**Background**

Workshops that cut large panels on CNC routers often load them by hand or by forklift. A 16 x 5 ft sheet ties up several people and gets scratched. They need a vacuum sheet loading gantry that takes the top sheet from a stack, carries it along the line and lays it against the router's locating pins.

**Goals**

- Rated load: 227 kg. Sheets are airtight, up to 4,876 x 1,524 mm, and from 4 mm thick.
- Travel of at least 8.5 m, at 20 m/min or more.
- Pick the last sheet off a 125 mm pallet and carry sheets over a router bed 850 mm high. A full loaded lift takes at most 10 s.
- Correct a sheet that lies up to 80 mm short of the pins along the line, 40 mm across it and 2 degrees askew either way. No pin may take more than 300 N.
- If air or power fails, the load stays up and the sheet stays held for 5 minutes.
- The grip is to meet EN 13155.

**Constraints**

- Forklifts need one long side of the line free.
- Nothing may stand higher than 2.4 m.
- Supply: 230 V single phase, 16 A, 1,500 W; air at 6 bar.
- Concrete floor, up to 8 mm out of level; indoors, with routing dust.
- Installed mass below 1,500 kg. No delivered piece longer than 4.5 m.
- The travel drive must be replaceable with the machine in place.
- The customer's fence guards the cell; the loader joins its stop circuit.
- 20 machines a year, at a middle price. Processes and suppliers are open.

# The design

**What the sheet asks for**

The rated sheet weighs 227 x 9.81 = 2,227 N and is 1,524 mm wide. With half the track's width added, its middle hangs well over a metre from the middle of whatever stands beside the stack. That overhang sizes the machine more than the weight does.

**One column instead of a portal**

A portal with a leg on each side of the sheet would carry the load between its rails. Its second track would run along the side that the forklifts need. I choose one column on a floor track, with an arm over the stack. The price is a tipping moment. The sheet at 1.23 m, with an estimated 85 kg of head and cup frame at 1.21 m, makes about 3.8 kN m. The column's own weight, behind the track's middle, offsets most of the arm's.

**A track that is also pulled upward**

The rails lie 420 mm apart, so the moment puts 3,760 / 0.42 = 8.95 kN down on the front rail and the same up on the rear one. All that travels, estimated at 712 kg with the sheet, adds 3.5 kN to each. The front rail carries 12.4 kN and the rear one is lifted with 5.5 kN. Plain wheels would leave the rear rail. Size 35 profile rails with two flanged blocks each hold both ways. The sheet's middle lies 135 mm to one side of the column's, so the worst front block takes about 9 kN.

The beams are 76.2 x 101.6 mm steel tubes with 7.9 mm walls, on feet 735 mm apart. At mid-span 9 kN bends them to less than 30 MPa and about 0.1 mm. The load hangs outside the feet, so each foot has two anchors besides its two jack screws. The beams clear the floor by 10.5 mm, which covers the 8 mm of unevenness.

Even for 8.5 m of travel, two sections would each be 4.66 m long, so there are three of 3,440 mm. Each rail run is one 2,960 mm length and two of 3,680 mm, laid the other way round at the rear. A rail therefore bridges every beam joint. Dowels, reamed in place, keep the ground seats in line.

**Travel drive**

A 750 W braked servo gives 2.39 N m through a 20:1 gearbox to a module 2, 30-tooth pinion: 2.39 x 20 x 0.94 / 0.030 = 1,498 N. Accelerating 712 kg at 1 m/s² takes 712 N. At 3,000 rpm the pinion could run at 471 mm/s; I set 417 mm/s, which is 25 m/min. The rack sits on the inner side of the rear beam.

The gearbox hangs in a bent cradle. Slid 24 mm forward and let down 25 mm between two ties, it frees the motor, which leaves forward under the raised arm. Only the lift's brake would hold that arm over the fitter, so a steel prop carries it first. The prop hangs low on the column's right face; its two M10 screws then hold it higher up, under the lift plate, where it bears the arm's 200 x 9.81 = 1,962 N.

**Lift: a screw instead of a cylinder**

The arm with its lift carriage, the head and the frame are estimated at 200 kg. With the sheet that is 427 x 9.81 = 4,190 N. An air cylinder would need a bore of about 100 mm at 6 bar, and it would have to stop at a new height for every sheet. A 32 x 10 ball screw does that directly. A 600 W servo with 5:1 gives 1.91 x 5 x 0.94 x 0.9 x 2π / 0.010 = 5,076 N at 100 mm/s. The screw hangs from its upper support, so the load pulls it straight.

This screw runs back under load. About 1.1 N m reaches the motor, and its spring-applied brake holds 3.5 N m.

Four size 25 blocks, 262 mm apart in height, take the arm's moment. About 4.3 kN m gives 8.2 kN on each block.

**Column and arm as welded plate**

At 20 a year no mould or casting pattern pays. Column and arm are laser-cut mild steel, tabbed or butted and welded. Welding pulls plate out of true, so the column's rail seats are ground afterwards in one setting. The back of the arm's root is ground too, so that its bolts don't warp the lift plate and the blocks.

The arm tapers from 473 mm deep at the root at 9 degrees above and below. Its two 6.35 mm sides alone would carry the bending at about 10 MPa from root to tip. Stiffness and weldability set the gauge, not strength.

**Ten cups in two circuits**

A 98 mm seal at -60 kPa holds 7,543 mm² x 0.060 = 453 N. Eight cups would hold 1.6 times the sheet; ten hold 4,526 N, or twice, where 84 mm seals would hold only 1.5 times. They stand in two rows 1,200 mm apart, 3,748 mm from first to last. A sheet that lies 80 mm short along the line, 40 mm across it and 2 degrees askew has its edge 68 + 40 = 108 mm inward at the outer cups. The 100 mm cups leave 762 - 600 - 50 = 112 mm; in rows 1,364 mm apart they would leave 30 mm. Each hangs on a 20 mm spring plunger, which takes up droop and uneven stacks.

The frame is bought slotted aluminium: a 90 x 90 spine, two side rails and five cross bars. It is sawn to length, and cups can be moved. Each of two ejectors serves cups 1, 3 and 5 of one row and 2 and 4 of the other, so a lost circuit leaves both rows holding, at -85 kPa even the full 227 kg. Each has a check valve and a 3.6 l reservoir.

**Pushing the sheet home gently**

The travel drive could push sheets against the pins, but its 1.5 kN is five times what a pin may take, and it can't move them across. The head therefore has a crossed-roller ring and two crossed slides on size 15 rails, worked by 25 mm air cylinders. Their pull at 6 bar is 0.6 x π/4 x (25² - 10²) = 247 N. The skew cylinder is vented while the pins set the angle.

At home the long cylinder holds its slide with a push of 295 N. That leaves no reserve while travelling: 292 kg of frame and sheet at 1 m/s² needs 292 N. A coned 16 mm pin, driven in by a spring and drawn by air, locks ring and long slide. Travel is permitted only while it is in.

The skew plate and saddle are S355 steel because their 9.5 mm plates hold M3 rail threads. Head plate and hanger plate are aluminium.

**Lines, box and stopping**

Mains, bus and air run in a chain between the beams. A second chain goes from the column's top into the arm. The control box hangs on the column with both servo drives, which share one braking resistor. The control runs travel and lift in turn, never together, to stay within the supply.

A stop takes the drives' torque off, closes the brakes and vents the cylinders. The vacuum stays. Inductive switches trip before the buffers at each end of travel and lift.

**Assembly and service**

1. Set the track in line, dowel, level and anchor it. Fit rails and rack, and slide on the blocks.
2. Fit carriage and travel drive, set the mesh, then fit the end stops.
3. Bolt down the column with its lift drive. Hang the box.
4. Fit lift plate and arm. The arm's hooks rest on the lift plate while the bolts go in.
5. Hang the head on four pull screws and level it against four push screws. Hang the finished frame below.

**Check against the brief**

- Load 227 kg: met by the drives. The lift has 5,076 N for 4,190 N.
- Travel: met, 9.5 m between the buffers and 9.2 m between the limit switches, at 25 m/min.
- Last sheet: met narrowly on a level floor. Its top lies at 129 mm and the cups press 12 mm further, to 117 mm; the limit trips at 113 mm. Where the floor lies 8 mm lower under the pallet, the cups can press only 121 - 113 = 8 mm; whether all ten then seal is to be tested.
- Router bed 850 mm: met for stiff sheets. The lips reach 967 mm before the upper limit. Thin sheets are missed: 4 mm HDPE has 967 - 4 - 850 = 113 mm of room, but its end stands up to 2,438 + 80 - 1,874 = 644 mm past the outer cups. At 37 N/m² and 1 GPa it sags 37 x 0.644⁴ / (8 x 5.3) = 0.15 m there, even if the cups clamp it level. The outer cups must stand further out or the lift must reach higher; which one is still to be worked out, and the sag then to be tested.
- Lift time: met, 866 mm at 100 mm/s is 8.7 s plus ramps.
- Alignment: met for a sheet that lies square, with slides of 100 mm and 50 mm. A full sheet that lies askew is missed, though the ring turns 2.8 degrees each way: 2 degrees move the sheet's ends 85 mm across and its sides 27 mm along, so the slides need strokes of 40 + 85 = 125 mm and 80 + 27 = 107 mm, which makes the head heavier. The rails, plates and cylinders for them are still to be worked out.
- Pin force: 247 N once the sheet rests on the pins; the first touch at 40 mm/s is missed, as stopping the 292 kg of frame and sheet within 300 N takes 292 x 0.04² / 300 = 1.6 mm of give and a fixed pin has almost none. The slides must be throttled to a lower speed, to be tested on a pin.
- Five minutes without air or power: the brake keeps the load up; the grip is to be tested. A leak of 0.2 l/min lets 1 l into 3.6 l, which leaves about -57 kPa and 1.9 times the sheet's weight.
- EN 13155: met for the holding force, with the vacuum switches set to warn at -70 kPa. The cups together hold 10 x 7,543 mm² x 0.060 = 4,526 N at -60 kPa, twice a sheet that hangs from their middle. With the sheet 40 mm off across the line, 2,227 x 640 / 1,200 = 1,188 N fall on one row. That is 238 N a cup, and about 20 N more on an end cup if the sheet is also 80 mm off along the line. Twice these 258 N are 516 N, against 453 N at -60 kPa but 7,543 mm² x 0.070 = 528 N at -70 kPa. One circuit alone holds the sheet at -85 kPa: the 1,188 N then fall on its row of two cups. That is 594 N a cup, and about 20 N more if the sheet is also 80 mm off along the line, against 7,543 mm² x 0.085 = 641 N. The standard's other clauses and its load tests are still to be gone through before delivery. With any cups, nobody may stand inside the fence while a sheet hangs.
- Free side: met; everything on the floor stands on one side of the stack.
- Height: met, about 2.08 m at the chain's loop with the arm up.
- Supply: met at rated power, as travel and lift run in turn, which costs time. Together, 750 + 600 W of motors and 120 W at 24 V would make 1,470 W and leave 30 W for losses. In turn they take at most 750 + 120 = 870 W, which leaves 630 W. Losses and peaks are to be measured.
- Floor: met, 10.5 mm under the beams.
- Dust: to be tested; the guide blocks have wipers and the pinion has a guard.
- Mass: to be weighed. Beams, rails, rack and its seat alone make 58 kg a metre before ties and feet. I expect about 1,340 kg.
- Longest piece: met, 3.85 m for the frame.
- Travel drive replaceable in place: met for the motor; changing the gearbox is to be tested.
- Stop circuit: met; the fence joins the stop button's circuit.
- Price: not costed.

The model that follows still lacks the longer slides, the change for thin sheets and the slower throttling. I hold its release for the first two; the throttling is a setting for the first run.

design.py (build123d, millimetres) builds the pieces and their assembly, and ends with product, the parts list, where each made piece names the folder of its shop programs. Its other words: bodies: what moves as one, the first standing still; joins: how the copies of a body hold; joints: a tree, each at 0 in the pose drawn; stops: copies that meet at the end of a range; loops: pins that close a linkage; couples: gears, screws, belts and cables; springs: their two ends; cables: drawn only; order: each copy with the way it comes from, and how far; show: about six seconds of the product at work; stands: false if it is held, hung or bolted down; mounted: what a wall, door or bench holds; along: threaded on before the wire is fixed; beside: lies by the product; prop: only held or worked on; carries: the load of its use; yearly: how many are made in a year; spec: the ratings, loads, sizes and flows of such a product; drives: what moves each axis; tools: tool points with their payload; unit: two parts of one bought reducer or screw; tolerances: datums, sizes and fits that matter, by piece. Part 1 of 5:

FILE: design.py
"""Vacuum sheet loader: a column on a floor track, a lifting arm, an aligning head and a frame of ten cups."""

from functools import cache
from math import acos, atan, cos, degrees, pi, radians, sin, tan

from build123d import *


# x runs along the track, y from the arm's tip to the column; the crests of the lift rails lie at y = 0.

# ---- Stock gauges and standard holes
GA20, GA16, GA14, GA11 = 0.91, 1.52, 1.9, 3.04
T5, T6, T8, T10, T13, T16, T19 = 4.76, 6.35, 7.94, 9.53, 12.7, 15.88, 19.05
PITCH = {3: 0.5, 4: 0.7, 5: 0.8, 6: 1, 8: 1.25, 10: 1.5, 12: 1.75, 16: 2}
CLEAR = {3: 3.4, 4: 4.5, 5: 5.5, 6: 6.6, 8: 9, 10: 11, 12: 13.5, 16: 17.5}
CAP_HEAD = {3: 5.5, 4: 7, 5: 8.5, 6: 10, 8: 13, 10: 16, 12: 18}
FLATS = {8: 13, 16: 24}
KEYS = {14: (5, 9.3), 20: (6, 12.8)}  # DIN 6885, by shaft: width, and the floor of the hub's keyway from the axis
TAB_PLAY = 0.2
LEAD_IN = 0.5


def bend_radius(t):
    """Inside a bend on the brake."""
    return {T5: 6, T6: 9, T10: 15}.get(t, t)


def setback(t):
    """From a right-angled bend's outer face to where the sheet is flat again."""
    return bend_radius(t) + t


def grid(dx, dy, x=0, y=0):
    """The four corners of a pattern dx by dy about (x, y)."""
    return [(x + i * dx / 2, y + j * dy / 2) for i in (-1, 1) for j in (-1, 1)]


def row(count, pitch, middle=0):
    return [middle + (i - (count - 1) / 2) * pitch for i in range(count)]


def ring(circle, count, start=0):
    return [(circle / 2 * cos(a := radians(start + 360 * i / count)), circle / 2 * sin(a)) for i in range(count)]


# ---- Track: three like sections, each a whole number of rail holes long, with a pair of feet close to each end
MODULE, RACK_TEETH, PINION_TEETH, BACKLASH = 2, 1641, 30, 0.2
SECTION = 3440
TRACK_X = -1213
SECTIONS = row(3, SECTION, TRACK_X)
TRACK_ENDS = row(2, 3 * SECTION, TRACK_X)
SECTION_FEET = row(5, 735)  # a tie lies between each pair
FEET = [middle + x for middle in SECTIONS for x in SECTION_FEET]
GAUGE = 420
BEAM_W, BEAM_H, BEAM_WALL, BEAM_R, BEAM_Z = 76.2, 101.6, 7.938, 12, 10.5
BEAM_SKIM = 0.5  # ground off the tube's top for the rail
BEAM_MID, BEAM_TOP = BEAM_Z + BEAM_H / 2, BEAM_Z + BEAM_H - BEAM_SKIM
BEAM_IN, BEAM_OUT = (GAUGE - BEAM_W) / 2, (GAUGE + BEAM_W) / 2
SPLICE_HOLES, SPLICE_DOWELS, SPLICE_H = row(3, 35, 75), [(25, 20), (95, -20)], 76  # from a beam's end
TIE_W, TIE_H, TIE_THREAD = 76.2, 25.4, 13
TIE_TOP = BEAM_Z + TIE_H
FOOT_W, FOOT_REACH, FOOT_Z = 212, 138, 35
FOOT_RIB_H, FOOT_RIB_L, FOOT_BAR_W, FOOT_RIBS = 35, 76, 42, row(3, FOOT_W / 2 - 11)
JACKS, ANCHORS = [(x, 102) for x in row(2, 88, 21)], [(x, 118) for x in row(2, 88, -32)]
JACK_L = 100
SEAT_W, SEAT_T = 50.8, 7.938
RACK_SIDE, RACK_BACK = 24, 8
RACK_Y, RACK_Z = BEAM_IN - SEAT_W + MODULE, TIE_TOP + SEAT_T  # pitch line and underside
RACK_HOLES = row(14, 250)
CHAIN_Y, TRAY_W, TRAY_H = -90, 78, 56
TRAY_L = SECTION / 2 - 1
TRAY_SCREW_X, TRAY_LANES = 12, row(2, 54)  # from a tie's middle, and about the chain's line
GLIDE_W, GLIDE_H, GLIDE_HOLES = 15.875, 22.225, [x + TRAY_SCREW_X for x in SECTION_FEET[2:]]
FLAG_Y, FLAG_W, FLAG_L, FLAG_SCREWS = -6, 60, 240, row(2, 24)
TIE_TAPS = [*[(x, CHAIN_Y + y) for x in row(2, 2 * TRAY_SCREW_X) for y in TRAY_LANES], *[(0, FLAG_Y + y) for y in FLAG_SCREWS]]
BUFFER_D, BUFFER_L, END_H, END_WAIST = 40, 80, 180, (110, 20)  # the waist: from that height an ear reaches only so far
INLET_PLATE, INLET_SCREWS, INLET_EARTH, INLET_NECK = (330, 70), grid(306, 44), (-130, -12), 16  # on the left end stop
INLETS = {"Mains inlet": ((-106, 10), 25), "Bus socket": ((-66, 14), 16), "Air inlet": ((-78, -14), 16)}  # place and thread

# ---- Profile rails: width, height, hole pitch, screw, counterbore depth; blocks: width, length, height over the seat, screw pattern, screw, its depth
RAIL35, BLOCK35 = (34, 29, 80, 8, 12), (100, 112, 48, (82, 62), 10, 16)  # HGR35, HGW35
RAIL25, BLOCK25 = (23, 22, 60, 6, 9), (48, 84, 40, (35, 35), 6, 8)  # HGR25, HGH25
RAIL15, BLOCK15 = (15, 10, 40, 3, 4.5), (32, 59, 16, (25, 25), 3, 4)  # MGN15, MGN15H
BEAM_HOLES = row(SECTION // RAIL35[2], RAIL35[2])
# Each run is a short rail and two long ones, and the rear run lies the other way round: a rail bridges every joint of the beams
SHORT_RAIL_L, LONG_RAIL_L = 2960, 3680
SHORT_RAIL_HOLES, LONG_RAIL_HOLES = (row(length // RAIL35[2], RAIL35[2]) for length in (SHORT_RAIL_L, LONG_RAIL_L))

# ---- Carriage and travel drive
CARRIAGE_Z = BEAM_TOP + BLOCK35[2]
CARRIAGE_L, CARRIAGE_FRONT, CARRIAGE_BACK = 592, -265, 365
HORN_SPAN, HORN_W, HORNS = 660, 50, row(2, 344)  # the horns meet the buffers
TRAVEL_BLOCKS = grid(470, GAUGE)
TRAVEL_BLOCK_SCREWS = [p for x, y in TRAVEL_BLOCKS for p in grid(*BLOCK35[3][::-1], x, y)]
TRAVEL = (TRACK_ENDS[0] + BUFFER_L + HORN_SPAN / 2, TRACK_ENDS[1] - BUFFER_L - HORN_SPAN / 2)
BUFFER_Z = CARRIAGE_Z + T19 / 2
PINION_R, PINION_FACE, PINION_HUB, PINION_HUB_D = MODULE * PINION_TEETH / 2, 20, 10, 40
PINION_BORE = 20
KEY_W, KEY_TOP = KEYS[PINION_BORE]
DRIVE_X, DRIVE_Y = -65, RACK_Y - PINION_R
DRIVE_SHIFT = 24  # toward the front, to clear the rack when the drive is let down
DRIVE_WINDOW = (112, 106 + DRIVE_SHIFT, 10, DRIVE_X + 7, DRIVE_Y - DRIVE_SHIFT / 2)
CRADLE_W, CRADLE_D, CRADLE_EAR, CRADLE_Z = 130, 100, 40, 77
CRADLE_SCREWS, WASHER_T = grid(CRADLE_W + 54, 64), 4
GUARD_Z, GUARD_H, GUARD_GAP, GUARD_SCREWS = 85, 82, 5, [(y, 108) for y in (-30, 5)]
DRIVE_Z = CRADLE_Z + T6
PINION_Z = DRIVE_Z - 7 - PINION_FACE - PINION_HUB
# Planetary gearboxes: body, length, adapter, pilot, bolt circle, screw, shaft, shaft length, ratio
GEARBOX80, GEARBOX60 = (80, 114, 90, 60, 70, 6, 20, 37, 20), (60, 85, 66, 40, 52, 5, 14, 35, 5)
# Braked servos: flange, length, pilot, bolt circle, screw, shaft, shaft length, rated N m
SERVO80, SERVO60 = (80, 122, 70, 90, 5, 19, 30, 2.39), (60, 150, 50, 70, 4, 14, 28, 1.91)
SERVO_FLANGE = 8
SUN_CLAMP, COUPLING_CLAMP, SLIT = (13.5, 11), (14.5, 8), 1.5  # clamping screws: off the axis, from the gearbox's motor face or the coupling hub's end
SENSOR_SIDE, SENSOR_L, SENSOR_SCREWS, SENSOR_THREAD, SENSOR_GAP = 40, 66, row(2, 20), 12, 8
TRAVEL_SENSOR_SCREWS = [(0, FLAG_Y + y) for y in SENSOR_SCREWS]
TOW_X, TOW_SCREWS = -120, row(2, 92)
RISER, RISER_D = (-222, 90), 60  # where the cables climb into the column
TRAVEL_CHAIN_W, TRAVEL_CHAIN_H, TRAVEL_CHAIN_R, TRAVEL_CHAIN_BEND = 70, 22.7, 48, 2170
CHAIN_WALL, CHAIN_EAR_T, CHAIN_END_L = 3, 8, 22

# ---- Column; heights count from the top of its foot
COLUMN_Z = CARRIAGE_Z + T19 + T13
COLUMN_H, COLUMN_TOP_HALF, COLUMN_LEAN = 1258, 189, 5
RAIL_SEAT_Y, RAIL_SEAT_W, RAIL_SEAT_DEPTH = RAIL25[1], 28, 0.5  # the lift rails' ground seats
FACE_Y, BACK_Y, RECESS = RAIL_SEAT_Y - RAIL_SEAT_DEPTH, 310, 115
TOE_Y, TOE_H, HEEL_Y, HEEL_H, SKIRT, HEEL_DROP = -40, 194, 362, 84, 45, 75
SIDE_WINDOW, SIDE_WINDOW_SIZE = (232, 118), (80, 54)
CABLE_WINDOW, CABLE_WINDOW_D = (165, 545), 100
WEB_HOLES, WEB_HOLE_D = [(172, h) for h in row(5, 245, 625)], 156
COLUMN_BOLTS = [(s * x, y) for s in (-1, 1) for x, y in ((205, -8), (262, -8), (70, 338), (200, 338))]
COLUMN_DOWELS, DOWEL_PRESS, DOWEL_SLIP, DOWEL_PLAY = [(x, -15) for x in row(2, 180)], 11.97, 12.03, 12.3
SHELF_Y, SHELF_W, SHELF_H, SHELF_DROP, SHELF_REACH = 256, 96, 62, 96, 112
SHELF_SCREWS = grid(50, 26, 0, -62)
LIFT_GAUGE, LIFT_RAIL_L, LIFT_RAIL_H = 304, 1240, 637
LIFT_RAIL_HOLES = row(21, RAIL25[2])
LIFT, OVERRUN = (-806, 60), 6
SCREW_Y, SCREW_D, SCREW_LEAD, JOURNAL, DRIVE_END = 18, 32, 10, 25, 20  # the screw's ends
SUPPORT_W, SUPPORT_AXIS, SUPPORT_SHOULDER, SUPPORT_TOP, SUPPORT_HOLES, SUPPORT_SINK = 106, 48, 70, 80, 85, 11  # BK25 and BF25
FLOAT_H, FLOAT_L, FIXED_H, FIXED_L = 147, 30, 1132, 42
FLOAT_SCREWS, FIXED_SCREWS = [(x, 0) for x in row(2, SUPPORT_HOLES)], grid(SUPPORT_HOLES, 22)
LOCKNUT_L, COUPLING_H, COUPLING_D, COUPLING_L, COUPLING_HUB, COUPLING_GRIP = 14, 1189, 40, 50, 17, 20
SCREW_KEY_L, SCREW_KEY_H, SCREW_KEY_FLOOR = 16, COUPLING_H + 9, DRIVE_END / 2 - 3.5
NUT_D, NUT_L, NUT_FLANGE, NUT_FLANGE_D, NUT_FLATS = 50, 74, 14, 80, 62  # DIN 69051 form B
NUT_SCREWS = [p for p in ring(65, 8) if abs(p[0]) > 1]
TOP_BUMPER = 5
NUT_H = FIXED_H - TOP_BUMPER - LIFT[1] - NUT_L
BOTTOM_BUMPER = NUT_H + LIFT[0] - FLOAT_H - FLOAT_L
HOUSING_W, HOUSING_BACK, HOUSING_L, HOUSING_THREAD, NUT_THREAD = 110, 34, 60, 19, 18
HOUSING_SCREWS = grid(82, 30)
BUMPER_SIZE, BUMPER_Y, BUMPER_H, BUMPER_SCREWS = (70, 92, 18), 80, 257, row(2, 50)
LUG_X, LUG_W, LUG_H, LUG_L, LUG_SCREWS, LUG_THREAD = -99, 25.4, 38.1, 80, row(2, 20), 14
LIFT_SENSOR_X, LIFT_SENSOR_H, LIFT_FLAG_H = 86, 852, 40
LIFT_FLAGS, LIFT_FLAG_SCREWS = [LIFT_SENSOR_H + end + s * (LIFT_FLAG_H / 2 - OVERRUN) for end, s in zip(LIFT, (-1, 1))], row(2, 18, 63)
MOTOR_CABLE_HOLE, MOTOR_CABLE_D, MOTOR_CABLES = (22, 88), 32, list(zip(row(2, 12), (8, 6)))
AIR_UNIT, DUMP_VALVE, AIR_HOLE = (-70, 560), (40, 560), (-205, 440)  # on the column's back
AIR_UNIT_SCREWS, AIR_HOLE_D, AIR_HOSES = row(2, 70), 52, list(zip(row(4, 11), (8, 8, 4, 8)))

# ---- Arm; heights count from the bottom of its root
ARM_H = 840
ARM_Z = COLUMN_Z + ARM_H
BLOCK_SEAT_W, BLOCK_SEAT_DEPTH = 52, 0.5  # the lift blocks' ground seats
ROOT_SKIM, ROOT_RUN_OUT = 0.5, 2  # ground off the root's back, and the wheel's room below the sides' hooks
LIFT_PLATE_Y, ROOT_T = RAIL_SEAT_Y - BLOCK25[2] + BLOCK_SEAT_DEPTH, T13 - ROOT_SKIM
ROOT_Y = LIFT_PLATE_Y - T19 - ROOT_T
ROOT_W, ROOT_H = 406, 473
ROOT_BOLTS = [(x, h) for x in row(2, 372) for h in (32, 78, 238, 288, 399, 444)]
LIFT_BLOCKS = grid(LIFT_GAUGE, 262, 0, 178)
LIFT_BLOCK_SCREWS = [p for x, h in LIFT_BLOCKS for p in grid(*BLOCK25[3], x, h)]
HOUSING_H = NUT_H + NUT_FLANGE + HOUSING_L / 2 - ARM_H
STOP_LUG_H = BUMPER_H + BUMPER_SIZE[1] / 2 - LIFT[0] + LUG_H / 2 - ARM_H
PROP_SIZE, PROP_SCREWS, PROP_HOME = (38.1, 80, 50.8), row(2, 44), (240, 190)  # kept low on the column's right face, clear of the lift plate
PROP_HOLES = [(186, ARM_H - PROP_SIZE[1] / 2 + h) for h in PROP_SCREWS]  # here it bears the raised arm's lift plate
ARM_W, ARM_SLOPE, ARM_L, NOSE_R = 304, 9, 1270, 45
HOOK_L, HOOK_H, HOOK_R = 44, 27, 22
ARM_IN, RISE = ARM_W - 2 * T6, tan(radians(ARM_SLOPE))
TIP_W, TIP_L = 500, 245
TIP_H = (ARM_L - TIP_L) * RISE
SKIN_SET, SKIN_TABS, TAB_L = 25, (78, 532, 986), 60  # top and bottom plates lie below the sides' edges; tabs from the root
TOP_SKIN_L, BOTTOM_SKIN_L, LIP = 1062, 1030, 26
RIBS, RIB_TAB = (320, 750), 40  # from the root
NOSE_RIB, NOSE_RIB_H, GUSSET_H = 1134, 82, 90
ARM_SCREWS = [(1020, 248), (546, 324), (340, 357), (207, 106), (582, 173)]  # from the root; they close spare holes
STRAP_X, STRAP_H, STRAP_L, STRAP_ROOT, STRAP_TIP = 186, 263, 222, 74, 50
STRAP_SCREWS = grid(89, 24, 156, 0)
LIFT_CHAIN_X, LIFT_CHAIN_W, LIFT_CHAIN_H, LIFT_CHAIN_R, LIFT_CHAIN_BEND = -86, 80, 32, 140, 1895
LIFT_CHAIN_FRONT = ROOT_Y - LIFT_CHAIN_H / 2 - CHAIN_WALL - 0.3
LIFT_CHAIN_BACK = LIFT_CHAIN_FRONT + 2 * LIFT_CHAIN_R
CHAIN_EARS, CHAIN_EAR_H = row(2, 98), 461
VALVES_X, VALVES_H, VALVES_SIZE, VALVES_SCREWS = -76, 52, (130, 50, 44), row(2, 118)
VALVE_COLUMNS, VALVE_ROWS, VALVE_FITTING = row(5, 21), row(2, 20), 14
IO_BOX, IO_SIZE, IO_SCREWS, IO_COLUMNS, IO_ROWS, IO_SOCKET = (36, 44), (72, 66, 18), row(2, 52), row(4, 18), row(2, 18), 8  # behind the nose rib

# ---- Head: a skew ring, then a slide along the track and one across it. Both slides are at home, and the lock pin is in.
HEAD_Y, TIP_Z = ROOT_Y - ARM_L + TIP_L / 2, ARM_Z + TIP_H
LEVEL_GAP = 12
PULL_SCREWS, PUSH_SCREWS = grid(454, 212), grid(454, 162)
HEAD_Z = TIP_Z - LEVEL_GAP - T16
STAGE_GAP = BLOCK15[2]
SKEW_Z = HEAD_Z - STAGE_GAP / 2 - T10 / 2
SADDLE_Z = SKEW_Z - STAGE_GAP - T10
HANGER_Z = SADDLE_Z - STAGE_GAP - T10
RING_OD, RING_ID, RING_MID, RING_H, RING_SINK, RING_SEAT = 165, 80, 124, 22, 5.4, 3  # RU124 crossed-roller ring
RING_OUTER_SCREWS, RING_INNER_SCREWS = ring(148, 10), ring(97, 10)
RING_SEAT_D = RING_OD + 0.04
RING_Z = HEAD_Z + T16 - RING_SEAT
HUB_D, HUB_H, HUB_PILOT, HUB_SPIGOT, HUB_BORE = 110, RING_Z - SKEW_Z - T10, 60, 4, 40
HUB_UPPER_D, HUB_LOWER_D = RING_ID - 0.04, HUB_PILOT - 0.3
STROKE_X, STROKE_Y, STROKE_SKEW = 100, 50, 15
SPARE_STROKE = 5  # of the slides' cylinders, beyond each end of the stroke
HOME_PLAY = 1  # the long slide's stop lies that far beyond home, so that the lock pin alone places the saddle
X_CYLINDER, Y_CYLINDER = STROKE_X + 2 * SPARE_STROKE, STROKE_Y + 2 * SPARE_STROKE
X_BLOCKS, Y_BLOCKS = grid(220, 170), grid(380, 130)
X_RAIL_L, Y_RAIL_L = 400, 260
X_RAIL_HOLES, Y_RAIL_HOLES = row(10, RAIL15[2]), row(7, RAIL15[2])
STAGE_L, SKEW_W, SADDLE_W, HANGER_L, HANGER_W = 410, 196, 268, 510, 270
SADDLE_WINDOW, STOP_SLEEVE = (290, 100, 25), 15
X_STOPS, Y_STOP = [(x, 0) for x in row(2, SADDLE_WINDOW[0] - STROKE_X - HOME_PLAY - CAP_HEAD[10], -HOME_PLAY / 2)], (0, 90)  # screws whose heads end the slides
LOCK, LOCK_SIDE, LOCK_L, LOCK_SCREWS, LOCK_PILOT, LOCK_THREAD = (116, 54), 44, 105, grid(32, 32), 25, 12  # behind the nose rib
LOCK_D, LOCK_BORE, LOCK_STROKE, LOCK_GUIDE, LOCK_PISTON, LOCK_CONE = 16, 32, 50, 25, 12, 12
LOCK_BUSH_D, LOCK_BUSH_SEAT = 22, 21.97
SADDLE_X, HANGER_Y = -STROKE_X / 2, HEAD_Y - STROKE_Y / 2
MOUNT_T, MOUNT_R, MOUNT_REACH, MOUNT_TONGUE, MOUNT_SCREWS, MOUNT_SINK = 14, 16, 49, 14, (29, 42), 5.5
CYLINDER_D, CYLINDER_DEAD, CYLINDER_NOSE, CYLINDER_BORE, ROD_D, ROD_OUT, ROD_THREAD = 30, 70, 22, 25, 10, 50, 22  # ISO 6432, bore 25
MOUNT_BORE = CYLINDER_NOSE + 0.5
CYLINDER_OFF, Y_CYLINDER_OFF = 153, 274
SKEW = round(degrees(atan(STROKE_SKEW / 2 / CYLINDER_OFF)), 1)
X_SHOULDER, Y_SHOULDER = 10, -22
CLEVIS_REACH, CLEVIS_THREAD, CLEVIS_GRIP = 40, 20, 16  # ISO 8140
SKEW_SHOULDER = ROD_OUT + STROKE_SKEW / 2 - CLEVIS_GRIP + CLEVIS_REACH
X_LUG = X_SHOULDER - ROD_OUT - STROKE_X - SPARE_STROKE + MOUNT_T / 2 - SADDLE_X  # on the saddle
Y_LUG = Y_SHOULDER - ROD_OUT - STROKE_Y / 2 - SPARE_STROKE + MOUNT_T / 2  # on the hanger plate
HANGERS = row(2, 465)

# ---- Cup frame: 45 series profiles with 10 mm slots
BAR, SLOT_W, SLOT_LIP, SLOT_ROOM, SLOT_DEPTH, BAR_CORE = 45, 10, 3, 21, 14, 10
FRAME_X, FRAME_Y = SADDLE_X - BAR, HANGER_Y  # the spine is clamped one bar's width off its middle
BAR_Z = HANGER_Z - 2 * BAR  # top of the cross bars
SPINE_L, SIDE_RAIL_L, CROSS_BAR_L, END_CAP = 3810, 3800, 1386, 4
BARS, SIDE_RAILS, CUP_ROWS = row(5, 915), row(2, 996), row(2, 1200)
CUP_OFF, CUP_SIDES, CUP_PLATE_SCREWS = 44, (-1, -1, -1, 1, 1), row(2, 25)
GUSSET_LEG, GUSSET_SCREWS = 86, row(2, BAR, BAR)
BRACKET_LEG, BRACKET_W, BRACKET_T = 42, 40, 5
CUP_D, CUP_SEAL, CUP_H, CUP_LIP = 100, 98, 19, -99  # the lip's height from the top of the cross bars
PLUNGE, SPRING_Z, BUSH_Z, BUSH_TOP, STEM_TOP = 20, -54, -16, 34, 48
ELBOW_Z = STEM_TOP + 10
TEE_X, TEE_Z = 260, BAR + 7
EJECTORS, EJECTOR_SIZE, EJECTOR_SCREWS = row(2, 900), (130, 60, 24), row(2, 110)
RESERVOIRS, RESERVOIR_D, RESERVOIR_L, RESERVOIR_SCREWS = row(2, BARS[3] + BARS[4]), 80, 800, row(2, 836)  # behind the spine
RESERVOIR_AXIS, RESERVOIR_PORTS = 47, row(2, 680)
STACK_SENSOR_Y, STACK_SENSOR_SCREWS = -470, row(2, 50)

# ---- Control box; places count from the middle of its back, z toward the lid
BOX_X, BOX_Z, BOX_W, BOX_H, BOX_D = -411, 911, 268, 508, 148
BOX_Y = FACE_Y - T8
BRACKET_END, BRACKET_BOLTS = -180, [(-196, BOX_Z + h) for h in row(2, 456)]
BOX_SCREWS, STANDOFFS, LID_SCREWS = grid(220, 400), grid(220, 460), [(h, BOX_D - 14) for h in row(2, 464)]
STANDOFF_D, STANDOFF_L, PANEL_SIZE = 8.7, 8, (244, 484)
PANEL_Z = STANDOFF_L + T5
LID_PLAY, LID_HOOK, LID_PULL = 0.3, 14, 6
BOX_CABLE_HOLE, BOX_CABLE_D = (60, -175), 64
PANEL_EARTH, BOX_EARTH, LID_EARTH = (104, -118), (88, 70), (-95, -215)  # the box's stud stands in its floor
BOX_CABLES = list(zip([*ring(36, 8), (0, 0)], (5.5, 6, 8, 6, 8, 4, 8, 6, 4)))  # their places in the grommet, and their diameters
MAINS_W = 13  # the first of them is flat
EARTH_WASHER_T, EARTH_LUG_T, EARTH_LUG_L = 0.7, 0.8, 18
SERVO_DRIVES, SERVO_DRIVE_SIZE, SERVO_DRIVE_SCREWS = [(-45, 140), (20, 140)], (55, 150, 112), row(2, 174)
# Plugs on a drive's underside: across, height over the panel, width, depth
DRIVE_PLUGS = {"motor": (-16, 105, 16, 12), "encoder": (2, 105, 14, 12), "brake": (19, 105, 12, 12), "bus": (19, 89, 12, 10), "torque off": (2, 89, 12, 10), "mains": (-14, 66, 18, 14),
               "DC link": (-14, 46, 18, 10), "resistor": (-14, 30, 18, 10)}
DRIVE_PLUG_L = 6
RESISTOR, RESISTOR_SCREWS = (85, 135), row(2, 140)
DIN_Y, DIN_L, DIN_H, DIN_SCREWS = -30, 230, 7.5, row(2, 210)
# On the top-hat rail: place, width, height, depth
DIN_UNITS = {"Breaker": (-80, 36, 85, 70), "Contactor": (-37, 45, 60, 60), "Power supply": (10, 40, 110, 100), "Safety relay": (46, 23, 100, 100), "Terminals": (79, 36, 50, 42)}
BOARD, BOARD_SIZE, BOARD_R, BOARD_T, BOARD_POST = (-48, -168), (136, 100), 3, 1.6, 8
BOARD_PLUGS = row(4, 27)
BOARD_SCREWS = grid(BOARD_SIZE[0] - 10, BOARD_SIZE[1] - 10)
FAN, FAN_SIDE, FAN_SCREWS = (-170, 80), 80, grid(71.5, 71.5)  # on the box's far wall
STOP_BUTTON, ISOLATOR, SOUNDER, PANEL_HOLE = (170, 85), (85, 85), (-98, 85), 22.5  # on the box's far wall

# ---- The work: a stack of sheets on three pallets
SHEET_L, SHEET_W, SHEET_T, STACK_H = 4876, 1524, 4, 160
STACK_X, STACK_Y = -135, -1234
PALLET_L, PALLET_W, PALLET_H, PALLET_X, PALLET_Y = 1520, 1150, 125, 50, -1461


# ======================================================================== Features

BASE = (Align.CENTER, Align.CENTER, Align.MIN)
X, Y, Z = Vector(1, 0, 0), Vector(0, 1, 0), Vector(0, 0, 1)


def outline(*corners):
    """A closed sketch through corners (x, y) or (x, y, radius)."""
    with BuildSketch() as sketch:
        Polygon(*[c[:2] for c in corners], align=None)
        for x, y, radius in (c for c in corners if len(c) == 3):
            fillet(sketch.vertices().sort_by_distance((x, y, 0))[0], radius)
    return sketch.sketch


def both_sides(*corners):
    """Corners of the right half, bottom to top, and their mirror images."""
    return [*corners, *[(-c[0], *c[1:]) for c in reversed(corners)]]


def oblong(w, h, radius=0, x=0, y=0):
    return outline(*[(x + i * w / 2, y + j * h / 2, radius)[:3 if radius else 2] for i, j in ((-1, -1), (1, -1), (1, 1), (-1, 1))])


def slot(length, w, x, y, angle=90):
    with BuildSketch() as sketch:
        with Locations((x, y)):
            SlotOverall(length, w, rotation=angle)
    return sketch.sketch


def hexagon(flats):
    return outline(*ring(flats / cos(pi / 6), 6))


def pad(sketch, height, start=0, plane=Plane.XY, mode=Mode.ADD):
    extrude(plane.offset(start).location * sketch, height, dir=plane.z_dir, mode=mode)


def pocket(sketch, height, start=0, plane=Plane.XY):
    pad(sketch, height, start, plane, Mode.SUBTRACT)


def posts(points, d, height, start=0, plane=Plane.XY, mode=Mode.ADD):
    with Locations(*[plane.offset(start).location * Pos(*p) for p in points]):
        Cylinder(d / 2, height, align=BASE, mode=mode)


def holes(points, d, height, start=0, plane=Plane.XY):
    posts(points, d, height, start, plane, Mode.SUBTRACT)


def turned(*profile, mode=Mode.ADD, places=(Location(),)):
    """Revolves a profile of (radius, z) about z."""
    for place in places:
        revolve(place * Plane.XZ.location * outline(*profile), Axis.Z.located(place), mode=mode)


def blind_taps(points, d, depth, plane):
    """Tapped holes that go in against the plane's normal, with the tap drill three pitches deeper."""
    core, drilled = (d - PITCH[d]) / 2, depth + 3 * PITCH[d]
    turned((0, 0), (d / 2, 0), (d / 2, -depth), (core, -depth), (core, -drilled), (0, -drilled - core * tan(radians(31))), mode=Mode.SUBTRACT,
           places=[plane.location * Pos(*p) for p in points])


def countersinks(points, d, plane):
    """For ISO 10642 heads."""
    head = round(2.24 * d + 0.1, 1) / 2
    turned((0, 0), (head, 0), (0, -head), mode=Mode.SUBTRACT, places=[plane.location * Pos(*p) for p in points])


def flange(start, end, t, sketch, angle=90, face=Plane.XY):
    """Bends a flange up from the edge start-end of a sheet, which lies left of it. The sketch has x along the edge from its middle, and y outward from the bend. Gives the flange's plane."""
    a, b = face.from_local_coords(start), face.from_local_coords(end)
    along = (b - a).normalized()
    hinge = Axis((a + b) / 2 + face.z_dir * (setback(t) if angle > 0 else -bend_radius(t)), -along if angle > 0 else along)
    edge = Plane((a + b) / 2, -along, along.cross(face.z_dir))
    revolve(edge.location * oblong((b - a).length, t, y=-t / 2), hinge, abs(angle))
    leaf = Plane(Pos(hinge.position) * Location((0, 0, 0), hinge.direction, abs(angle)) * Pos(-hinge.position) * Plane((a + b) / 2, -along, face.z_dir).location)
    pad(sketch, t, plane=leaf)
    return leaf


def clamp_slit(off, z, start, length):
    """Slits a hub on its +x side, for an M4 screw that comes from +y at the height z."""
    pocket(oblong(25, SLIT, x=12.5), length, start)
    across = Plane((off, 0, z), X, Y)
    holes([(0, 0)], 4, 25, -25, across)
    holes([(0, 0)], CLEAR[4], 3, plane=across)
    holes([(0, 0)], 7.4, 25, 3, across)


def leg(w, h, radius=0):
    """A plain flange's sketch, with its free corners rounded."""
    return outline(*both_sides((w / 2, 0), (w / 2, h, radius)[:3 if radius else 2]))


# ======================================================================== Standard parts


def shank(d, length):
    return (0, -length), (d / 2 - 0.5, -length), (d / 2, 0.5 - length)


@cache
def make_cap_screw(d, length):
    with BuildPart() as screw:
        head = CAP_HEAD[d] / 2
        turned(*shank(d, length), (d / 2, 0), (head, 0), (head, 0.9 * d), (head - 0.1 * d, d), (0, d))
        pocket(hexagon({3: 2.5, 4: 3, 5: 4, 6: 5, 8: 6, 10: 8, 12: 10}[d]), d, 0.45 * d)
    return screw.part


@cache
def make_button_screw(d, length):
    with BuildPart() as screw:
        head, high = {3: 5.7, 4: 7.6, 5: 9.5, 6: 10.5, 8: 14}[d] / 2, 0.55 * d
        turned(*shank(d, length), (d / 2, 0), (head, 0), (head, 0.15 * high), (0.8 * head, 0.62 * high), (0.45 * head, high), (0, high))
        pocket(hexagon({3: 2, 4: 2.5, 5: 3, 6: 4, 8: 5}[d]), d, 0.3 * high)
    return screw.part


@cache
def make_sunk_screw(d, length):
    with BuildPart() as screw:
        turned(*shank(d, length), (d / 2, -0.62 * d), (1.12 * d, 0), (0, 0))
        pocket(hexagon({5: 3, 6: 4, 8: 5, 10: 6}[d]), d, -0.44 * d)
    return screw.part


@cache
def make_hex_bolt(d, length):
    with BuildPart() as bolt:
        turned(*shank(d, length), (d / 2, 0), (0, 0))
        pad(hexagon(FLATS[d]), 0.625 * d)
    return bolt.part


def make_locking_screw():
    """M3 x 14 with a captive lock washer, 1 thick."""
    with BuildPart() as screw:
        turned(*shank(3, 13), (1.5, 0), (3, 0), (3, 1), (2.75, 1), (2.75, 3.7), (2.45, 4), (0, 4))
        pocket(hexagon(2.5), 3, 2.4)
    return screw.part


def make_nut(d, flats, height, start=0):
    with BuildPart() as nut:
        pad(hexagon(flats), height, start)
        holes([(0, 0)], d, height, start)
    return nut.part


def make_set_screw():
    with BuildPart() as screw:
        turned(*shank(5, 8), (2.5, 0), (0, 0))
        pocket(hexagon(2.5), 3, -3)
    return screw.part


def make_dowel(d, length):
    with BuildPart() as pin:
        turned((0, 0), (d / 2 - 1, 0), (d / 2, 1), (d / 2, length - 1), (d / 2 - 1, length), (0, length))
    return pin.part


def make_stud():
    with BuildPart() as stud:
        turned((0, 0), (2.5, 0), (2.5, 9.5), (2, 10), (0, 10))
    return stud.part


def make_key():
    with BuildPart() as key:
        pad(slot(SCREW_KEY_L, KEYS[DRIVE_END][0], 0, 0), KEYS[DRIVE_END][0])
    return key.part


def make_bush(d, length):
    """It lines a hole for cables; its collar lies below z = 0."""
    r = d / 2 + 0.1
    with BuildPart() as bush:
        turned((r - 2, -2), (r + 3, -2), (r + 3, 0), (r, 0), (r, length), (r - 2, length))
    return bush.part


def make_washer():
    """A thick one, which bridges a slot."""
    with BuildPart() as washer:
        turned((5.25, 0), (12.5, 0), (12.5, WASHER_T), (5.25, WASHER_T))
    return washer.part


def make_clinch_nut():
    with BuildPart() as nut:
        turned((2, -0.9), (2.7, -0.9), (2.7, 0), (3.95, 0), (3.95, 2), (2, 2))
    return nut.part


def rail_section(rail, play=0):
    w, h = rail[0] / 2 + play, rail[1]
    waist = w - 0.12 * rail[0]
    return outline(*both_sides((w, 0), (w, 0.25 * h + play), (waist, 0.42 * h + play), (waist, 0.58 * h - play), (w, 0.75 * h - play), (w, 0.92 * h + play), (w - 0.08 * h, h + play)))


def make_rail(rail, length, places):
    """A profile rail along x, standing on z = 0."""
    _, h, _, d, sink = rail
    with BuildPart() as bar:
        pad(rail_section(rail), length, -length / 2, Plane.YZ)
        holes([(x, 0) for x in places], CLEAR[d], h)
        holes([(x, 0) for x in places], CAP_HEAD[d] + 0.8, sink, h - sink)
    return bar.part


def make_block(rail, block):
    """A ball block with its end caps and wipers, in its rail's coordinates."""
    w, length, h, (across, along), d, depth = block
    body, skirt = min(w, 2.1 * rail[0]) / 2, 0.16 * h + 1.4
    with BuildPart() as carriage:
        pad(outline(*both_sides((body, skirt), (body, h - depth - 2), (w / 2, h - depth - 1), (w / 2, h))), 0.74 * length, -0.37 * length, Plane.YZ)
        pad(outline(*both_sides((body - 0.5, skirt + 0.3), (body - 0.5, h - 0.6))), length, -length / 2, Plane.YZ)
        pocket(rail_section(rail, 0.04), length, -length / 2, Plane.YZ)
        holes(grid(along, across), d, depth, h - depth)
    return carriage.part


def make_servo(servo):
    """The case of a braked servo motor; its flange lies on z = 0, its plugs stand toward +x."""
    side, length, pilot, circle, d, shaft, *_ = servo
    with BuildPart() as case:
        pad(oblong(side, side, 5), length)
        for x, y in ring(circle, 4, 45):
            pocket(oblong(18, 18, 4, x + 3.5 * x / abs(x), y + 3.5 * y / abs(y)), length, SERVO_FLANGE)
        holes(ring(circle, 4, 45), CLEAR[d], SERVO_FLANGE)
        posts([(0, 0)], pilot - 0.04, 3, -3)
        with BuildSketch() as seam:  # of the brake's and the encoder's covers
            Rectangle(side + 2, side + 2)
            Rectangle(side - 1, side - 1, mode=Mode.SUBTRACT)
        for h in (length - 55, length - 28):
            pocket(seam.sketch, 0.8, h)
        for h, size in servo_plugs(servo):
            pad(oblong(14, 20, 2, side / 2 + 7, 4), size, h - size / 2)
        turned((0, -3), (shaft / 2 + 0.04, -3), (shaft / 2 + 0.04, 14), (0.26 * side, 14), (0.26 * side, length - 45), (5.04, length - 45), (5.04, length - 12), (0, length - 12),
               mode=Mode.SUBTRACT)
    return case.part


def servo_plugs(servo):
    """Height and size of the power and the encoder plug."""
    return (servo[1] - 75, 26), (servo[1] - 14, 20)


def make_rotor(servo):
    side, length, _, _, _, shaft, out, _ = servo
    with BuildPart() as rotor:
        turned(*shank(shaft, out), (shaft / 2, 14.1), (0.26 * side - 0.5, 14.1), (0.26 * side - 0.5, length - 45.1), (5, length - 45.1), (5, length - 13), (0, length - 13))
    return rotor.part


def make_gearbox(gearbox, servo):
    """The case of a planetary gearbox; its output face lies on z = 0."""
    body, length, adapter, pilot, circle, d, shaft, *_ = gearbox
    with BuildPart() as case:
        posts([(0, 0)], body, length - 40)
        pad(oblong(adapter, adapter, 3), 40, length - 40)
        posts([(0, 0)], pilot - 0.04, 3, -3)
        turned((0, -3), (shaft / 2 + 2.54, -3), (shaft / 2 + 2.54, 20), (0.38 * body, 20), (0.38 * body, length - 46), (6.04, length - 46), (6.04, length - 36), (19, length - 36),
               (19, length - 3.9), (17.04, length - 3.9), (17.04, length - 3.2), (servo[2] / 2, length - 3.2), (servo[2] / 2, length), (0, length), mode=Mode.SUBTRACT)
        holes(ring(circle, 4, 45), d, 13)
        holes(ring(servo[3], 4, 45), servo[4], 12, length - 12)
        holes([(SUN_CLAMP[0], length - SUN_CLAMP[1])], 9, adapter, -adapter, Plane.XZ)
    return case.part


def make_gearbox_output(gearbox):
    """The planet carrier with its keyed shaft."""
    body, length, _, _, _, _, shaft, out, _ = gearbox
    key, keyway = KEYS[shaft]
    with BuildPart() as carrier:
        turned(*shank(shaft - 0.02, out), (shaft / 2 - 0.01, -7), (shaft / 2 + 2.5, -7), (shaft / 2 + 2.5, 20.1), (0.38 * body - 0.5, 20.1), (0.38 * body - 0.5, length - 46.1),
               (6.5, length - 46.1), (6.5, 26), (0, 26))
        pad(oblong(5, key - 0.02, x=keyway - 2.8), out - 10, 2 - out)
    return carrier.part


def make_gearbox_input(gearbox, servo):
    """The sun shaft with the clamping hub for the motor."""
    length = gearbox[1]
    with BuildPart() as sun:
        turned((0, 27), (6, 27), (6, length - 35.9), (18, length - 35.9), (18, length - 4), (servo[5] / 2, length - 4), (servo[5] / 2, length - servo[6] - 1), (0, length - servo[6] - 1))
        clamp_slit(SUN_CLAMP[0], length - SUN_CLAMP[1], length - 24, 20)
    return sun.part


def make_sensor():
    """An inductive block switch, screwed from below z = 0; it senses toward +z, and trips when a flag reaches the middle of its round face."""
    with BuildPart() as sensor:
        pad(oblong(SENSOR_L, SENSOR_SIDE, 3), SENSOR_SIDE - 0.5)
        posts([(0, 0)], SENSOR_SIDE - 4, SENSOR_SIDE)
        holes([(0, y) for y in SENSOR_SCREWS], 5, SENSOR_THREAD)
    return sensor.part


# ======================================================================== Track


def make_beam():
    """Its top is ground flat for the rail after the section is welded and straightened."""
    with BuildPart() as beam:
        pad(oblong(BEAM_W, BEAM_H, BEAM_R), SECTION, -SECTION / 2, Plane.YZ)
        pocket(oblong(BEAM_W - 2 * BEAM_WALL, BEAM_H - 2 * BEAM_WALL, BEAM_R - BEAM_WALL), SECTION, -SECTION / 2, Plane.YZ)
        pocket(oblong(SECTION, BEAM_W), BEAM_SKIM, BEAM_H / 2 - BEAM_SKIM)
        holes([(x, 0) for x in BEAM_HOLES], RAIL35[3], BEAM_H)
        holes([(s * (SECTION / 2 - x), 0) for s in (-1, 1) for x in SPLICE_HOLES], 8, BEAM_W, plane=Plane.XZ)
        holes([(s * (SECTION / 2 - x), z) for s in (-1, 1) for x, z in SPLICE_DOWELS], DOWEL_PRESS, BEAM_W, plane=Plane.XZ)
    return beam.part


def make_tie():
    """A solid bar between the beams, which keeps them from twisting under the arm's overhang."""
    with BuildPart() as tie:
        pad(oblong(TIE_W, 2 * BEAM_IN), TIE_H)
        blind_taps(TIE_TAPS, 6, TIE_THREAD, Plane.XY.offset(TIE_H))
    return tie.part


def make_rack_seat():
    with BuildPart() as seat:
        pad(oblong(SECTION, SEAT_W), SEAT_T)
        holes([(x, RACK_SIDE - RACK_BACK - SEAT_W / 2) for x in RACK_HOLES], 6, SEAT_T)
    return seat.part


def make_track_foot():
    """It is welded to a beam's side, at y = 0."""
    with BuildPart() as foot:
        pad(outline(*both_sides((FOOT_W / 2, 0), (FOOT_W / 2, FOOT_REACH, 6))), T8)
        holes(JACKS, 16, T8)
        holes(ANCHORS, CLEAR[12], T8)
    return foot.part


def make_foot_rib():
    with BuildPart() as rib:
        pad(outline((0, 0), (FOOT_RIB_L, 0), (FOOT_RIB_L, 3), (FOOT_BAR_W, FOOT_RIB_H), (0, FOOT_RIB_H)), T8)
    return rib.part


def make_foot_bar():
    with BuildPart() as bar:
        pad(outline(*both_sides((FOOT_W / 2, 0), (FOOT_W / 2, FOOT_BAR_W, 6))), T8)
    return bar.part


def make_anchor():
    # A bonded anchor, which goes 110 into the concrete; only what stands above the floor is drawn
    with BuildPart() as stud:
        turned((0, 0), (6, 0), (6, 79), (5, 80), (0, 80))
    return stud.part


def make_splice_plate():
    """The bolts draw it on; two dowels in each beam take the shear and keep the rail seats in line. Their holes are reamed through plate and beam together."""
    with BuildPart() as plate:
        pad(oblong(2 * SPLICE_HOLES[-1] + 50, SPLICE_H, 8), T10)
        holes([(s * x, 0) for s in (-1, 1) for x in SPLICE_HOLES], CLEAR[8], T10)
        holes([(s * x, z) for s in (-1, 1) for x, z in SPLICE_DOWELS], DOWEL_SLIP, T10)
    return plate.part


def make_end_stop():
    """A yoke round the ends of both beams; the arch lets the chain's bend through at the right end, and the supply at the left. Its ears leave the buffers 65 of stroke."""
    half, low, top = BEAM_OUT - bend_radius(T10), -SPLICE_H / 2, END_H - SPLICE_H / 2
    reach = SPLICE_HOLES[-1] + 25
    with BuildPart() as stop:
        pad(outline(*both_sides((140, 105, 20), (140, low), (half, low), (half, top))), T10)
        for s in (-1, 1):
            ends = [(s * half, low), (s * half, top)][::s]
            ear = flange(*ends, T10, outline((s * END_H / 2, 0), (s * END_H / 2, reach, 8), (s * (END_H / 2 - SPLICE_H), reach, 8),
                                             (s * (END_H / 2 - END_WAIST[0]), END_WAIST[1], 15), (-s * END_H / 2, END_WAIST[1], 8), (-s * END_H / 2, 0)))
            holes([(s * (END_H - SPLICE_H) / 2, x) for x in SPLICE_HOLES], CLEAR[8], T10, plane=ear)
        holes([(y, BUFFER_Z - BEAM_MID) for y in HORNS], 10, T10)
        holes(INLET_SCREWS, 6, T10)
    return stop.part


def make_buffer():
    with BuildPart() as buffer:
        turned(*shank(10, T10), (5, 0), (BUFFER_D / 2, 0), (BUFFER_D / 2, BUFFER_L + bend_radius(T10), 5), (0, BUFFER_L + bend_radius(T10)))
    return buffer.part


def make_rack():
    """Its pitch line lies on y = 0, its teeth look toward -y."""
    # Three butted lengths are drawn as one
    pitch, lean = pi * MODULE, tan(radians(20))
    tip, root = pitch / 4 - MODULE * lean, pitch / 4 + 1.25 * MODULE * lean
    teeth = [p for x in row(RACK_TEETH, pitch) for p in ((x - root, 1.25 * MODULE), (x - tip, -MODULE), (x + tip, -MODULE), (x + root, 1.25 * MODULE))]
    back, end = RACK_SIDE - MODULE, RACK_TEETH * pitch / 2
    screws = [(middle + x, back - RACK_BACK) for middle in row(3, SECTION) for x in RACK_HOLES]
    with BuildPart() as rack:
        pad(outline((-end, 1.25 * MODULE), *teeth, (end, 1.25 * MODULE), (end, back), (-end, back)), RACK_SIDE)
        holes(screws, 7, RACK_SIDE)
        holes(screws, 11, 7, RACK_SIDE - 7)
    return rack.part


def make_chain_tray():
    """A guide trough, 4 wider inside than the chain; it is plug-welded to the ties."""
    half = TRAY_W / 2 - 2 * GA14
    with BuildPart() as tray:
        pad(oblong(TRAY_L - 0.5, 2 * half, x=(TRAY_L + 0.5) / 2), GA14)
        for s in (-1, 1):
            flange(*[(TRAY_L, s * half), (0.5, s * half)][::s], GA14, leg(TRAY_L - 0.5, TRAY_H, 6))
        holes([(x, y) for x in GLIDE_HOLES for y in TRAY_LANES], CLEAR[6], GA14)
    return tray.part


def make_glide_bar():
    """Beyond the chain's fixed end, a pair carries the upper run at the height of the lower one; the fixed cables lie between them, 14 under the chain."""
    with BuildPart() as bar:
        pad(oblong(TRAY_L - 0.5, GLIDE_W, x=(TRAY_L + 0.5) / 2), GLIDE_H)
        holes([(x, 0) for x in GLIDE_HOLES], CLEAR[6], GLIDE_H)
        countersinks([(x, 0) for x in GLIDE_HOLES], 6, Plane.XY.offset(GLIDE_H))
    return bar.part


def make_travel_flag():
    """A Z on the last tie. Its top covers the sensor over the last 130 of the travel."""
    rise = CARRIAGE_Z - SENSOR_SIDE - SENSOR_GAP - TIE_TOP - 2 * setback(T6)
    with BuildPart() as flag:
        pad(oblong(50, FLAG_W), T6)
        upright = flange((-25, FLAG_W / 2), (-25, -FLAG_W / 2), T6, leg(FLAG_W, rise))
        flange((FLAG_W / 2, rise), (-FLAG_W / 2, rise), T6, leg(FLAG_W, FLAG_L, 6), -90, upright)
        holes([(0, y) for y in FLAG_SCREWS], CLEAR[6], T6)
    return flag.part


def make_inlet_plate():
    with BuildPart() as plate:
        pad(oblong(*INLET_PLATE, 5), GA11)
        for at, neck in INLETS.values():
            holes([at], neck + 0.5, GA11)
        holes(INLET_SCREWS, CLEAR[6], GA11)
        holes([INLET_EARTH], CLEAR[5], GA11)
    return plate.part


def make_inlet(name, length, mouth, depth):
    """A bulkhead fitting, held by a nut on its neck; the plate's outside lies on z = 0."""
    r = INLETS[name][1] / 2
    with BuildPart() as socket:
        turned((0, -INLET_NECK), (r, -INLET_NECK), (r, 0), (r + 3, 0), (r + 3, length - 1), (r + 2, length), (0, length))
        holes([(0, 0)], mouth, depth, length - depth)
    return socket.part


def chain_loop(w, h, radius, first, second):
    """An energy chain bent about z: one run on y = -radius from x = -first, the other on y = radius from x = -second."""
    for wide, high, mode in ((w, h, Mode.ADD), (w - 2 * CHAIN_WALL, h - 2 * CHAIN_WALL, Mode.SUBTRACT)):
        with BuildSketch() as side:
            Circle(radius + high / 2)
            Circle(radius - high / 2, mode=Mode.SUBTRACT)
            split(bisect_by=Plane.YZ)
            for y, length in ((-radius, first), (radius, second)):
                with Locations((-length / 2, y)):
                    Rectangle(length, high)
        pad(side.sketch, wide, -wide / 2, mode=mode)


def make_chain_end(w, h, ears, screw):
    """The moving end bracket of an energy chain, which runs along x; its seat lies on z = 0."""
    inside, outside = w / 2 + 0.3, w / 2 + 0.3 + CHAIN_WALL
    with BuildPart() as end:
        pad(oblong(CHAIN_END_L, 2 * ears[1] + 16, 3), CHAIN_EAR_T)
        pad(oblong(CHAIN_END_L, 2 * outside), h + CHAIN_WALL)
        pocket(oblong(CHAIN_END_L, 2 * inside), h, CHAIN_WALL)
        holes([(0, y) for y in ears], CLEAR[screw], CHAIN_EAR_T)
    return end.part


def make_travel_chain():
    """An enclosed energy chain with its fixed end bracket."""
    fixed, towed, outside = TRAVEL_CHAIN_BEND - TRACK_X, TRAVEL_CHAIN_BEND - TOW_X, TRAVEL_CHAIN_R + TRAVEL_CHAIN_H / 2
    with BuildPart() as chain:
        chain_loop(TRAVEL_CHAIN_W, TRAVEL_CHAIN_H, TRAVEL_CHAIN_R, fixed - CHAIN_END_L, towed + CHAIN_END_L / 2)
        pad(oblong(CHAIN_END_L + 6, TRAVEL_CHAIN_W, 0, 4 + CHAIN_END_L / 2 - fixed), CHAIN_WALL, outside - CHAIN_WALL, Plane.XZ)
        holes([(TRAY_SCREW_X - fixed, y) for y in TRAY_LANES], CLEAR[6], CHAIN_WALL, outside - CHAIN_WALL, Plane.XZ)
    return chain.part

# ======================================================================== Carriage


def make_carriage_plate():
    half = CARRIAGE_L / 2
    with BuildPart() as plate:
        pad(outline(*both_sides((half, CARRIAGE_FRONT, 10), (half, BACK_Y - 10, 10), (half - 60, CARRIAGE_BACK, 10))), T19)
        for y in HORNS:
            pad(oblong(HORN_SPAN, HORN_W, 5, y=y), T19)
        pocket(oblong(*DRIVE_WINDOW), T19)
        for x, y in CRADLE_SCREWS:  # slots to set the mesh
            pocket(slot(20, 14, DRIVE_X + x, DRIVE_Y + y), T19)
        holes([RISER], RISER_D, T19)
        holes(TRAVEL_BLOCK_SCREWS, CLEAR[10], T19)
        holes(COLUMN_BOLTS, 16, T19)
        holes(COLUMN_DOWELS, DOWEL_PRESS, T19)
        holes([(TOW_X, CHAIN_Y + y) for y in TOW_SCREWS], CLEAR[6], T19)
        holes(TRAVEL_SENSOR_SCREWS, CLEAR[5], T19)
        countersinks(TRAVEL_SENSOR_SCREWS, 5, Plane.XY.offset(T19))
    return plate.part


def make_cradle():
    """A hat section that hangs the travel gearbox under the carriage. Slid 24 to the front and let down 25 between two ties, it frees the motor, which is lifted 13 and leaves forward under the raised arm."""
    half, rise = CRADLE_W / 2 - setback(T6), CARRIAGE_Z - CRADLE_Z - 2 * setback(T6)
    with BuildPart() as cradle:
        pad(oblong(2 * half, CRADLE_D), T6)
        for s in (-1, 1):
            wall = flange(*[(s * half, -CRADLE_D / 2), (s * half, CRADLE_D / 2)][::s], T6, leg(CRADLE_D, rise))
            flange((CRADLE_D / 2, rise), (-CRADLE_D / 2, rise), T6, leg(CRADLE_D, CRADLE_EAR, 6), -90, wall)
        holes(CRADLE_SCREWS, CLEAR[10], CARRIAGE_Z)
        holes([(y, z - CRADLE_Z) for y, z in GUARD_SCREWS], 5, CRADLE_W, -CRADLE_W / 2, Plane.YZ)
        holes([(0, 0)], GEARBOX80[3] + 0.4, T6)
        holes(ring(GEARBOX80[4], 4, 45), CLEAR[6], T6)
    return cradle.part


def make_pinion_guard():
    """A pan round the cradle and under the pinion, which ends just short of the rack's teeth; z runs toward the rack."""
    half, reach = CRADLE_W / 2 - bend_radius(GA14), CRADLE_D / 2 + PINION_R - MODULE - GUARD_GAP
    with BuildPart() as guard:
        pad(oblong(2 * half, GUARD_H), GA14)
        for s in (-1, 1):
            flange(*[(s * half, -GUARD_H / 2), (s * half, GUARD_H / 2)][::s], GA14, leg(GUARD_H, reach, 5))
        flange((-half, -GUARD_H / 2), (half, -GUARD_H / 2), GA14, leg(2 * half, reach, 5))
        holes([(z - GUARD_Z, setback(GA14) + CRADLE_D / 2 + y) for y, z in GUARD_SCREWS], CLEAR[5], 2 * CRADLE_W, -CRADLE_W, Plane.YZ)
    return guard.part


def tooth_angle(radius):
    """Half the angle of a pinion tooth at that radius."""
    base = PINION_R * cos(radians(20))
    involute = lambda a: tan(a) - a
    return (pi * MODULE / 2 - BACKLASH) / 2 / PINION_R + involute(radians(20)) - involute(acos(min(base / radius, 1)))


def make_pinion():
    tip, root = PINION_R + MODULE, PINION_R - 1.25 * MODULE
    radii = row(6, (tip - root - 1) / 5, (tip + root + 1) / 2)
    polar = lambda r, a: (r * cos(a), r * sin(a))
    with BuildPart() as pinion:
        with BuildSketch():
            with BuildLine():
                for k in range(PINION_TEETH):
                    a, step = 2 * pi * k / PINION_TEETH, 2 * pi / PINION_TEETH
                    rising = [polar(r, a - tooth_angle(r)) for r in radii]
                    falling = [polar(r, a + tooth_angle(r)) for r in reversed(radii)]
                    Spline(*rising)
                    ThreePointArc(rising[-1], polar(tip, a), falling[0])
                    Spline(*falling)
                    ThreePointArc(falling[-1], polar(root, a + step / 2), polar(radii[0], a + step - tooth_angle(radii[0])))
            make_face()
        extrude(amount=PINION_FACE)
        top = PINION_FACE + PINION_HUB
        turned((0, PINION_FACE), (PINION_HUB_D / 2, PINION_FACE), (PINION_HUB_D / 2, top - LEAD_IN), (PINION_HUB_D / 2 - LEAD_IN, top), (0, top))
        turned((0, 0), (PINION_BORE / 2, 0), (PINION_BORE / 2, top - LEAD_IN), (PINION_BORE / 2 + LEAD_IN, top), (0, top), mode=Mode.SUBTRACT)
        pocket(oblong(KEY_TOP, KEY_W, x=KEY_TOP / 2), top)
        holes([(0, PINION_FACE + PINION_HUB / 2)], 5, PINION_HUB_D, plane=Plane.YZ)
    return pinion.part


# ======================================================================== Column


def column_half(h):
    """Half the width inside the leaning side plates at that height."""
    return COLUMN_TOP_HALF + (COLUMN_H - h) * tan(radians(COLUMN_LEAN))


def make_column_foot():
    half = column_half(0)
    with BuildPart() as foot:
        pad(outline(*both_sides((half, TOE_Y + 8), (half, BACK_Y), (half - 62, CARRIAGE_BACK, 10))), T13)
        pocket(oblong(*DRIVE_WINDOW), T13)
        pocket(oblong(24, 2 * (DRIVE_Y - DRIVE_SHIFT - TOE_Y), x=DRIVE_X, y=TOE_Y), T13)  # the travel motor's shaft leaves through here
        pocket(slot(110, 16, DRIVE_X + SUN_CLAMP[0], DRIVE_Y + 85), T13)  # for the key to the travel motor's clamp
        pocket(slot(38, 18, 0, FLAG_Y), T13)  # over the travel sensor's screws
        holes([RISER], RISER_D, T13)
        holes([(DRIVE_X + x, DRIVE_Y + y) for x, y in CRADLE_SCREWS], 32, T13)
        holes([p for p in TRAVEL_BLOCK_SCREWS if p[1] > 0], 22, T13)
        holes(COLUMN_BOLTS, CLEAR[16], T13)
        holes(COLUMN_DOWELS, DOWEL_PLAY, T13)
    return foot.part


def face_outline():
    return outline((RECESS, 0), (column_half(0), 0), (COLUMN_TOP_HALF, COLUMN_H), (RECESS, COLUMN_H))


def make_column_face(left):
    """The right face plate, seen from the front; the left one is turned over. Both rail seats are ground in one setting after the column is welded.
    The right rail is set to a straightedge; the left one is tightened as the blocks run past."""
    with BuildPart() as face:
        pad(face_outline(), T13)
        pocket(oblong(RAIL_SEAT_W, COLUMN_H, 0, LIFT_GAUGE / 2, COLUMN_H / 2), RAIL_SEAT_DEPTH, 0 if left else T13 - RAIL_SEAT_DEPTH)
        holes([(LIFT_GAUGE / 2, LIFT_RAIL_H + h) for h in LIFT_RAIL_HOLES], RAIL25[3], T13)
        if left:
            holes([(-x, z - COLUMN_Z) for x, z in BRACKET_BOLTS], 10, T13)
        else:
            holes([*PROP_HOLES, *[(PROP_HOME[0], PROP_HOME[1] + h) for h in PROP_SCREWS]], 10, T13)
    return face.part


def make_column_side(right):
    """x is the product's y; y runs up the slope."""
    top = COLUMN_H / cos(radians(COLUMN_LEAN))
    with BuildPart() as side:
        pad(outline((TOE_Y, -SKIRT, 6), (BEAM_OUT + 14, -SKIRT, 10), (BEAM_OUT + 24, -HEEL_DROP, 6), (HEEL_Y, -HEEL_DROP, 6), (BACK_Y, HEEL_H, 40), (BACK_Y, top), (FACE_Y, top),
            (FACE_Y, TOE_H, 40)), T8)
        pocket(outline((-4, 4, 3), (FACE_Y - 2, 4, 3), (FACE_Y - 2, 46, 3), (FACE_Y - 11, 46, 3)), T8)
        pocket(oblong(*SIDE_WINDOW_SIZE, 16, *SIDE_WINDOW), T8)
        pocket(oblong(HORN_W + 8, 2 * (SKIRT - 9), 4, HORNS[1], -SKIRT), T8)
        if right:
            holes([(SHELF_Y + y, SHELF_H + h) for y, h in SHELF_SCREWS], 8, T8)
        else:
            holes([CABLE_WINDOW], CABLE_WINDOW_D, T8)
    return side.part


def make_column_web(right):
    with BuildPart() as web:
        pad(outline((FACE_Y + T13, 0), (BACK_Y - T6, 0), (BACK_Y - T6, COLUMN_H - T13), (FACE_Y + T13, COLUMN_H - T13)), T6)
        holes(WEB_HOLES, WEB_HOLE_D, T6)
        holes([(y, h) for y in LIFT_FLAG_SCREWS for h in LIFT_FLAGS] if right else [(BUMPER_Y, BUMPER_H + h) for h in BUMPER_SCREWS], 5 if right else 6, T6)
    return web.part


def make_column_back():
    with BuildPart() as back:
        pad(outline(*both_sides((column_half(0), 0), (column_half(COLUMN_H - T13), COLUMN_H - T13))), T6)
        holes([AIR_HOLE], AIR_HOLE_D, T6)
        holes([(x + dx, h) for x, h in (AIR_UNIT, DUMP_VALVE) for dx in AIR_UNIT_SCREWS], 6, T6)
    return back.part
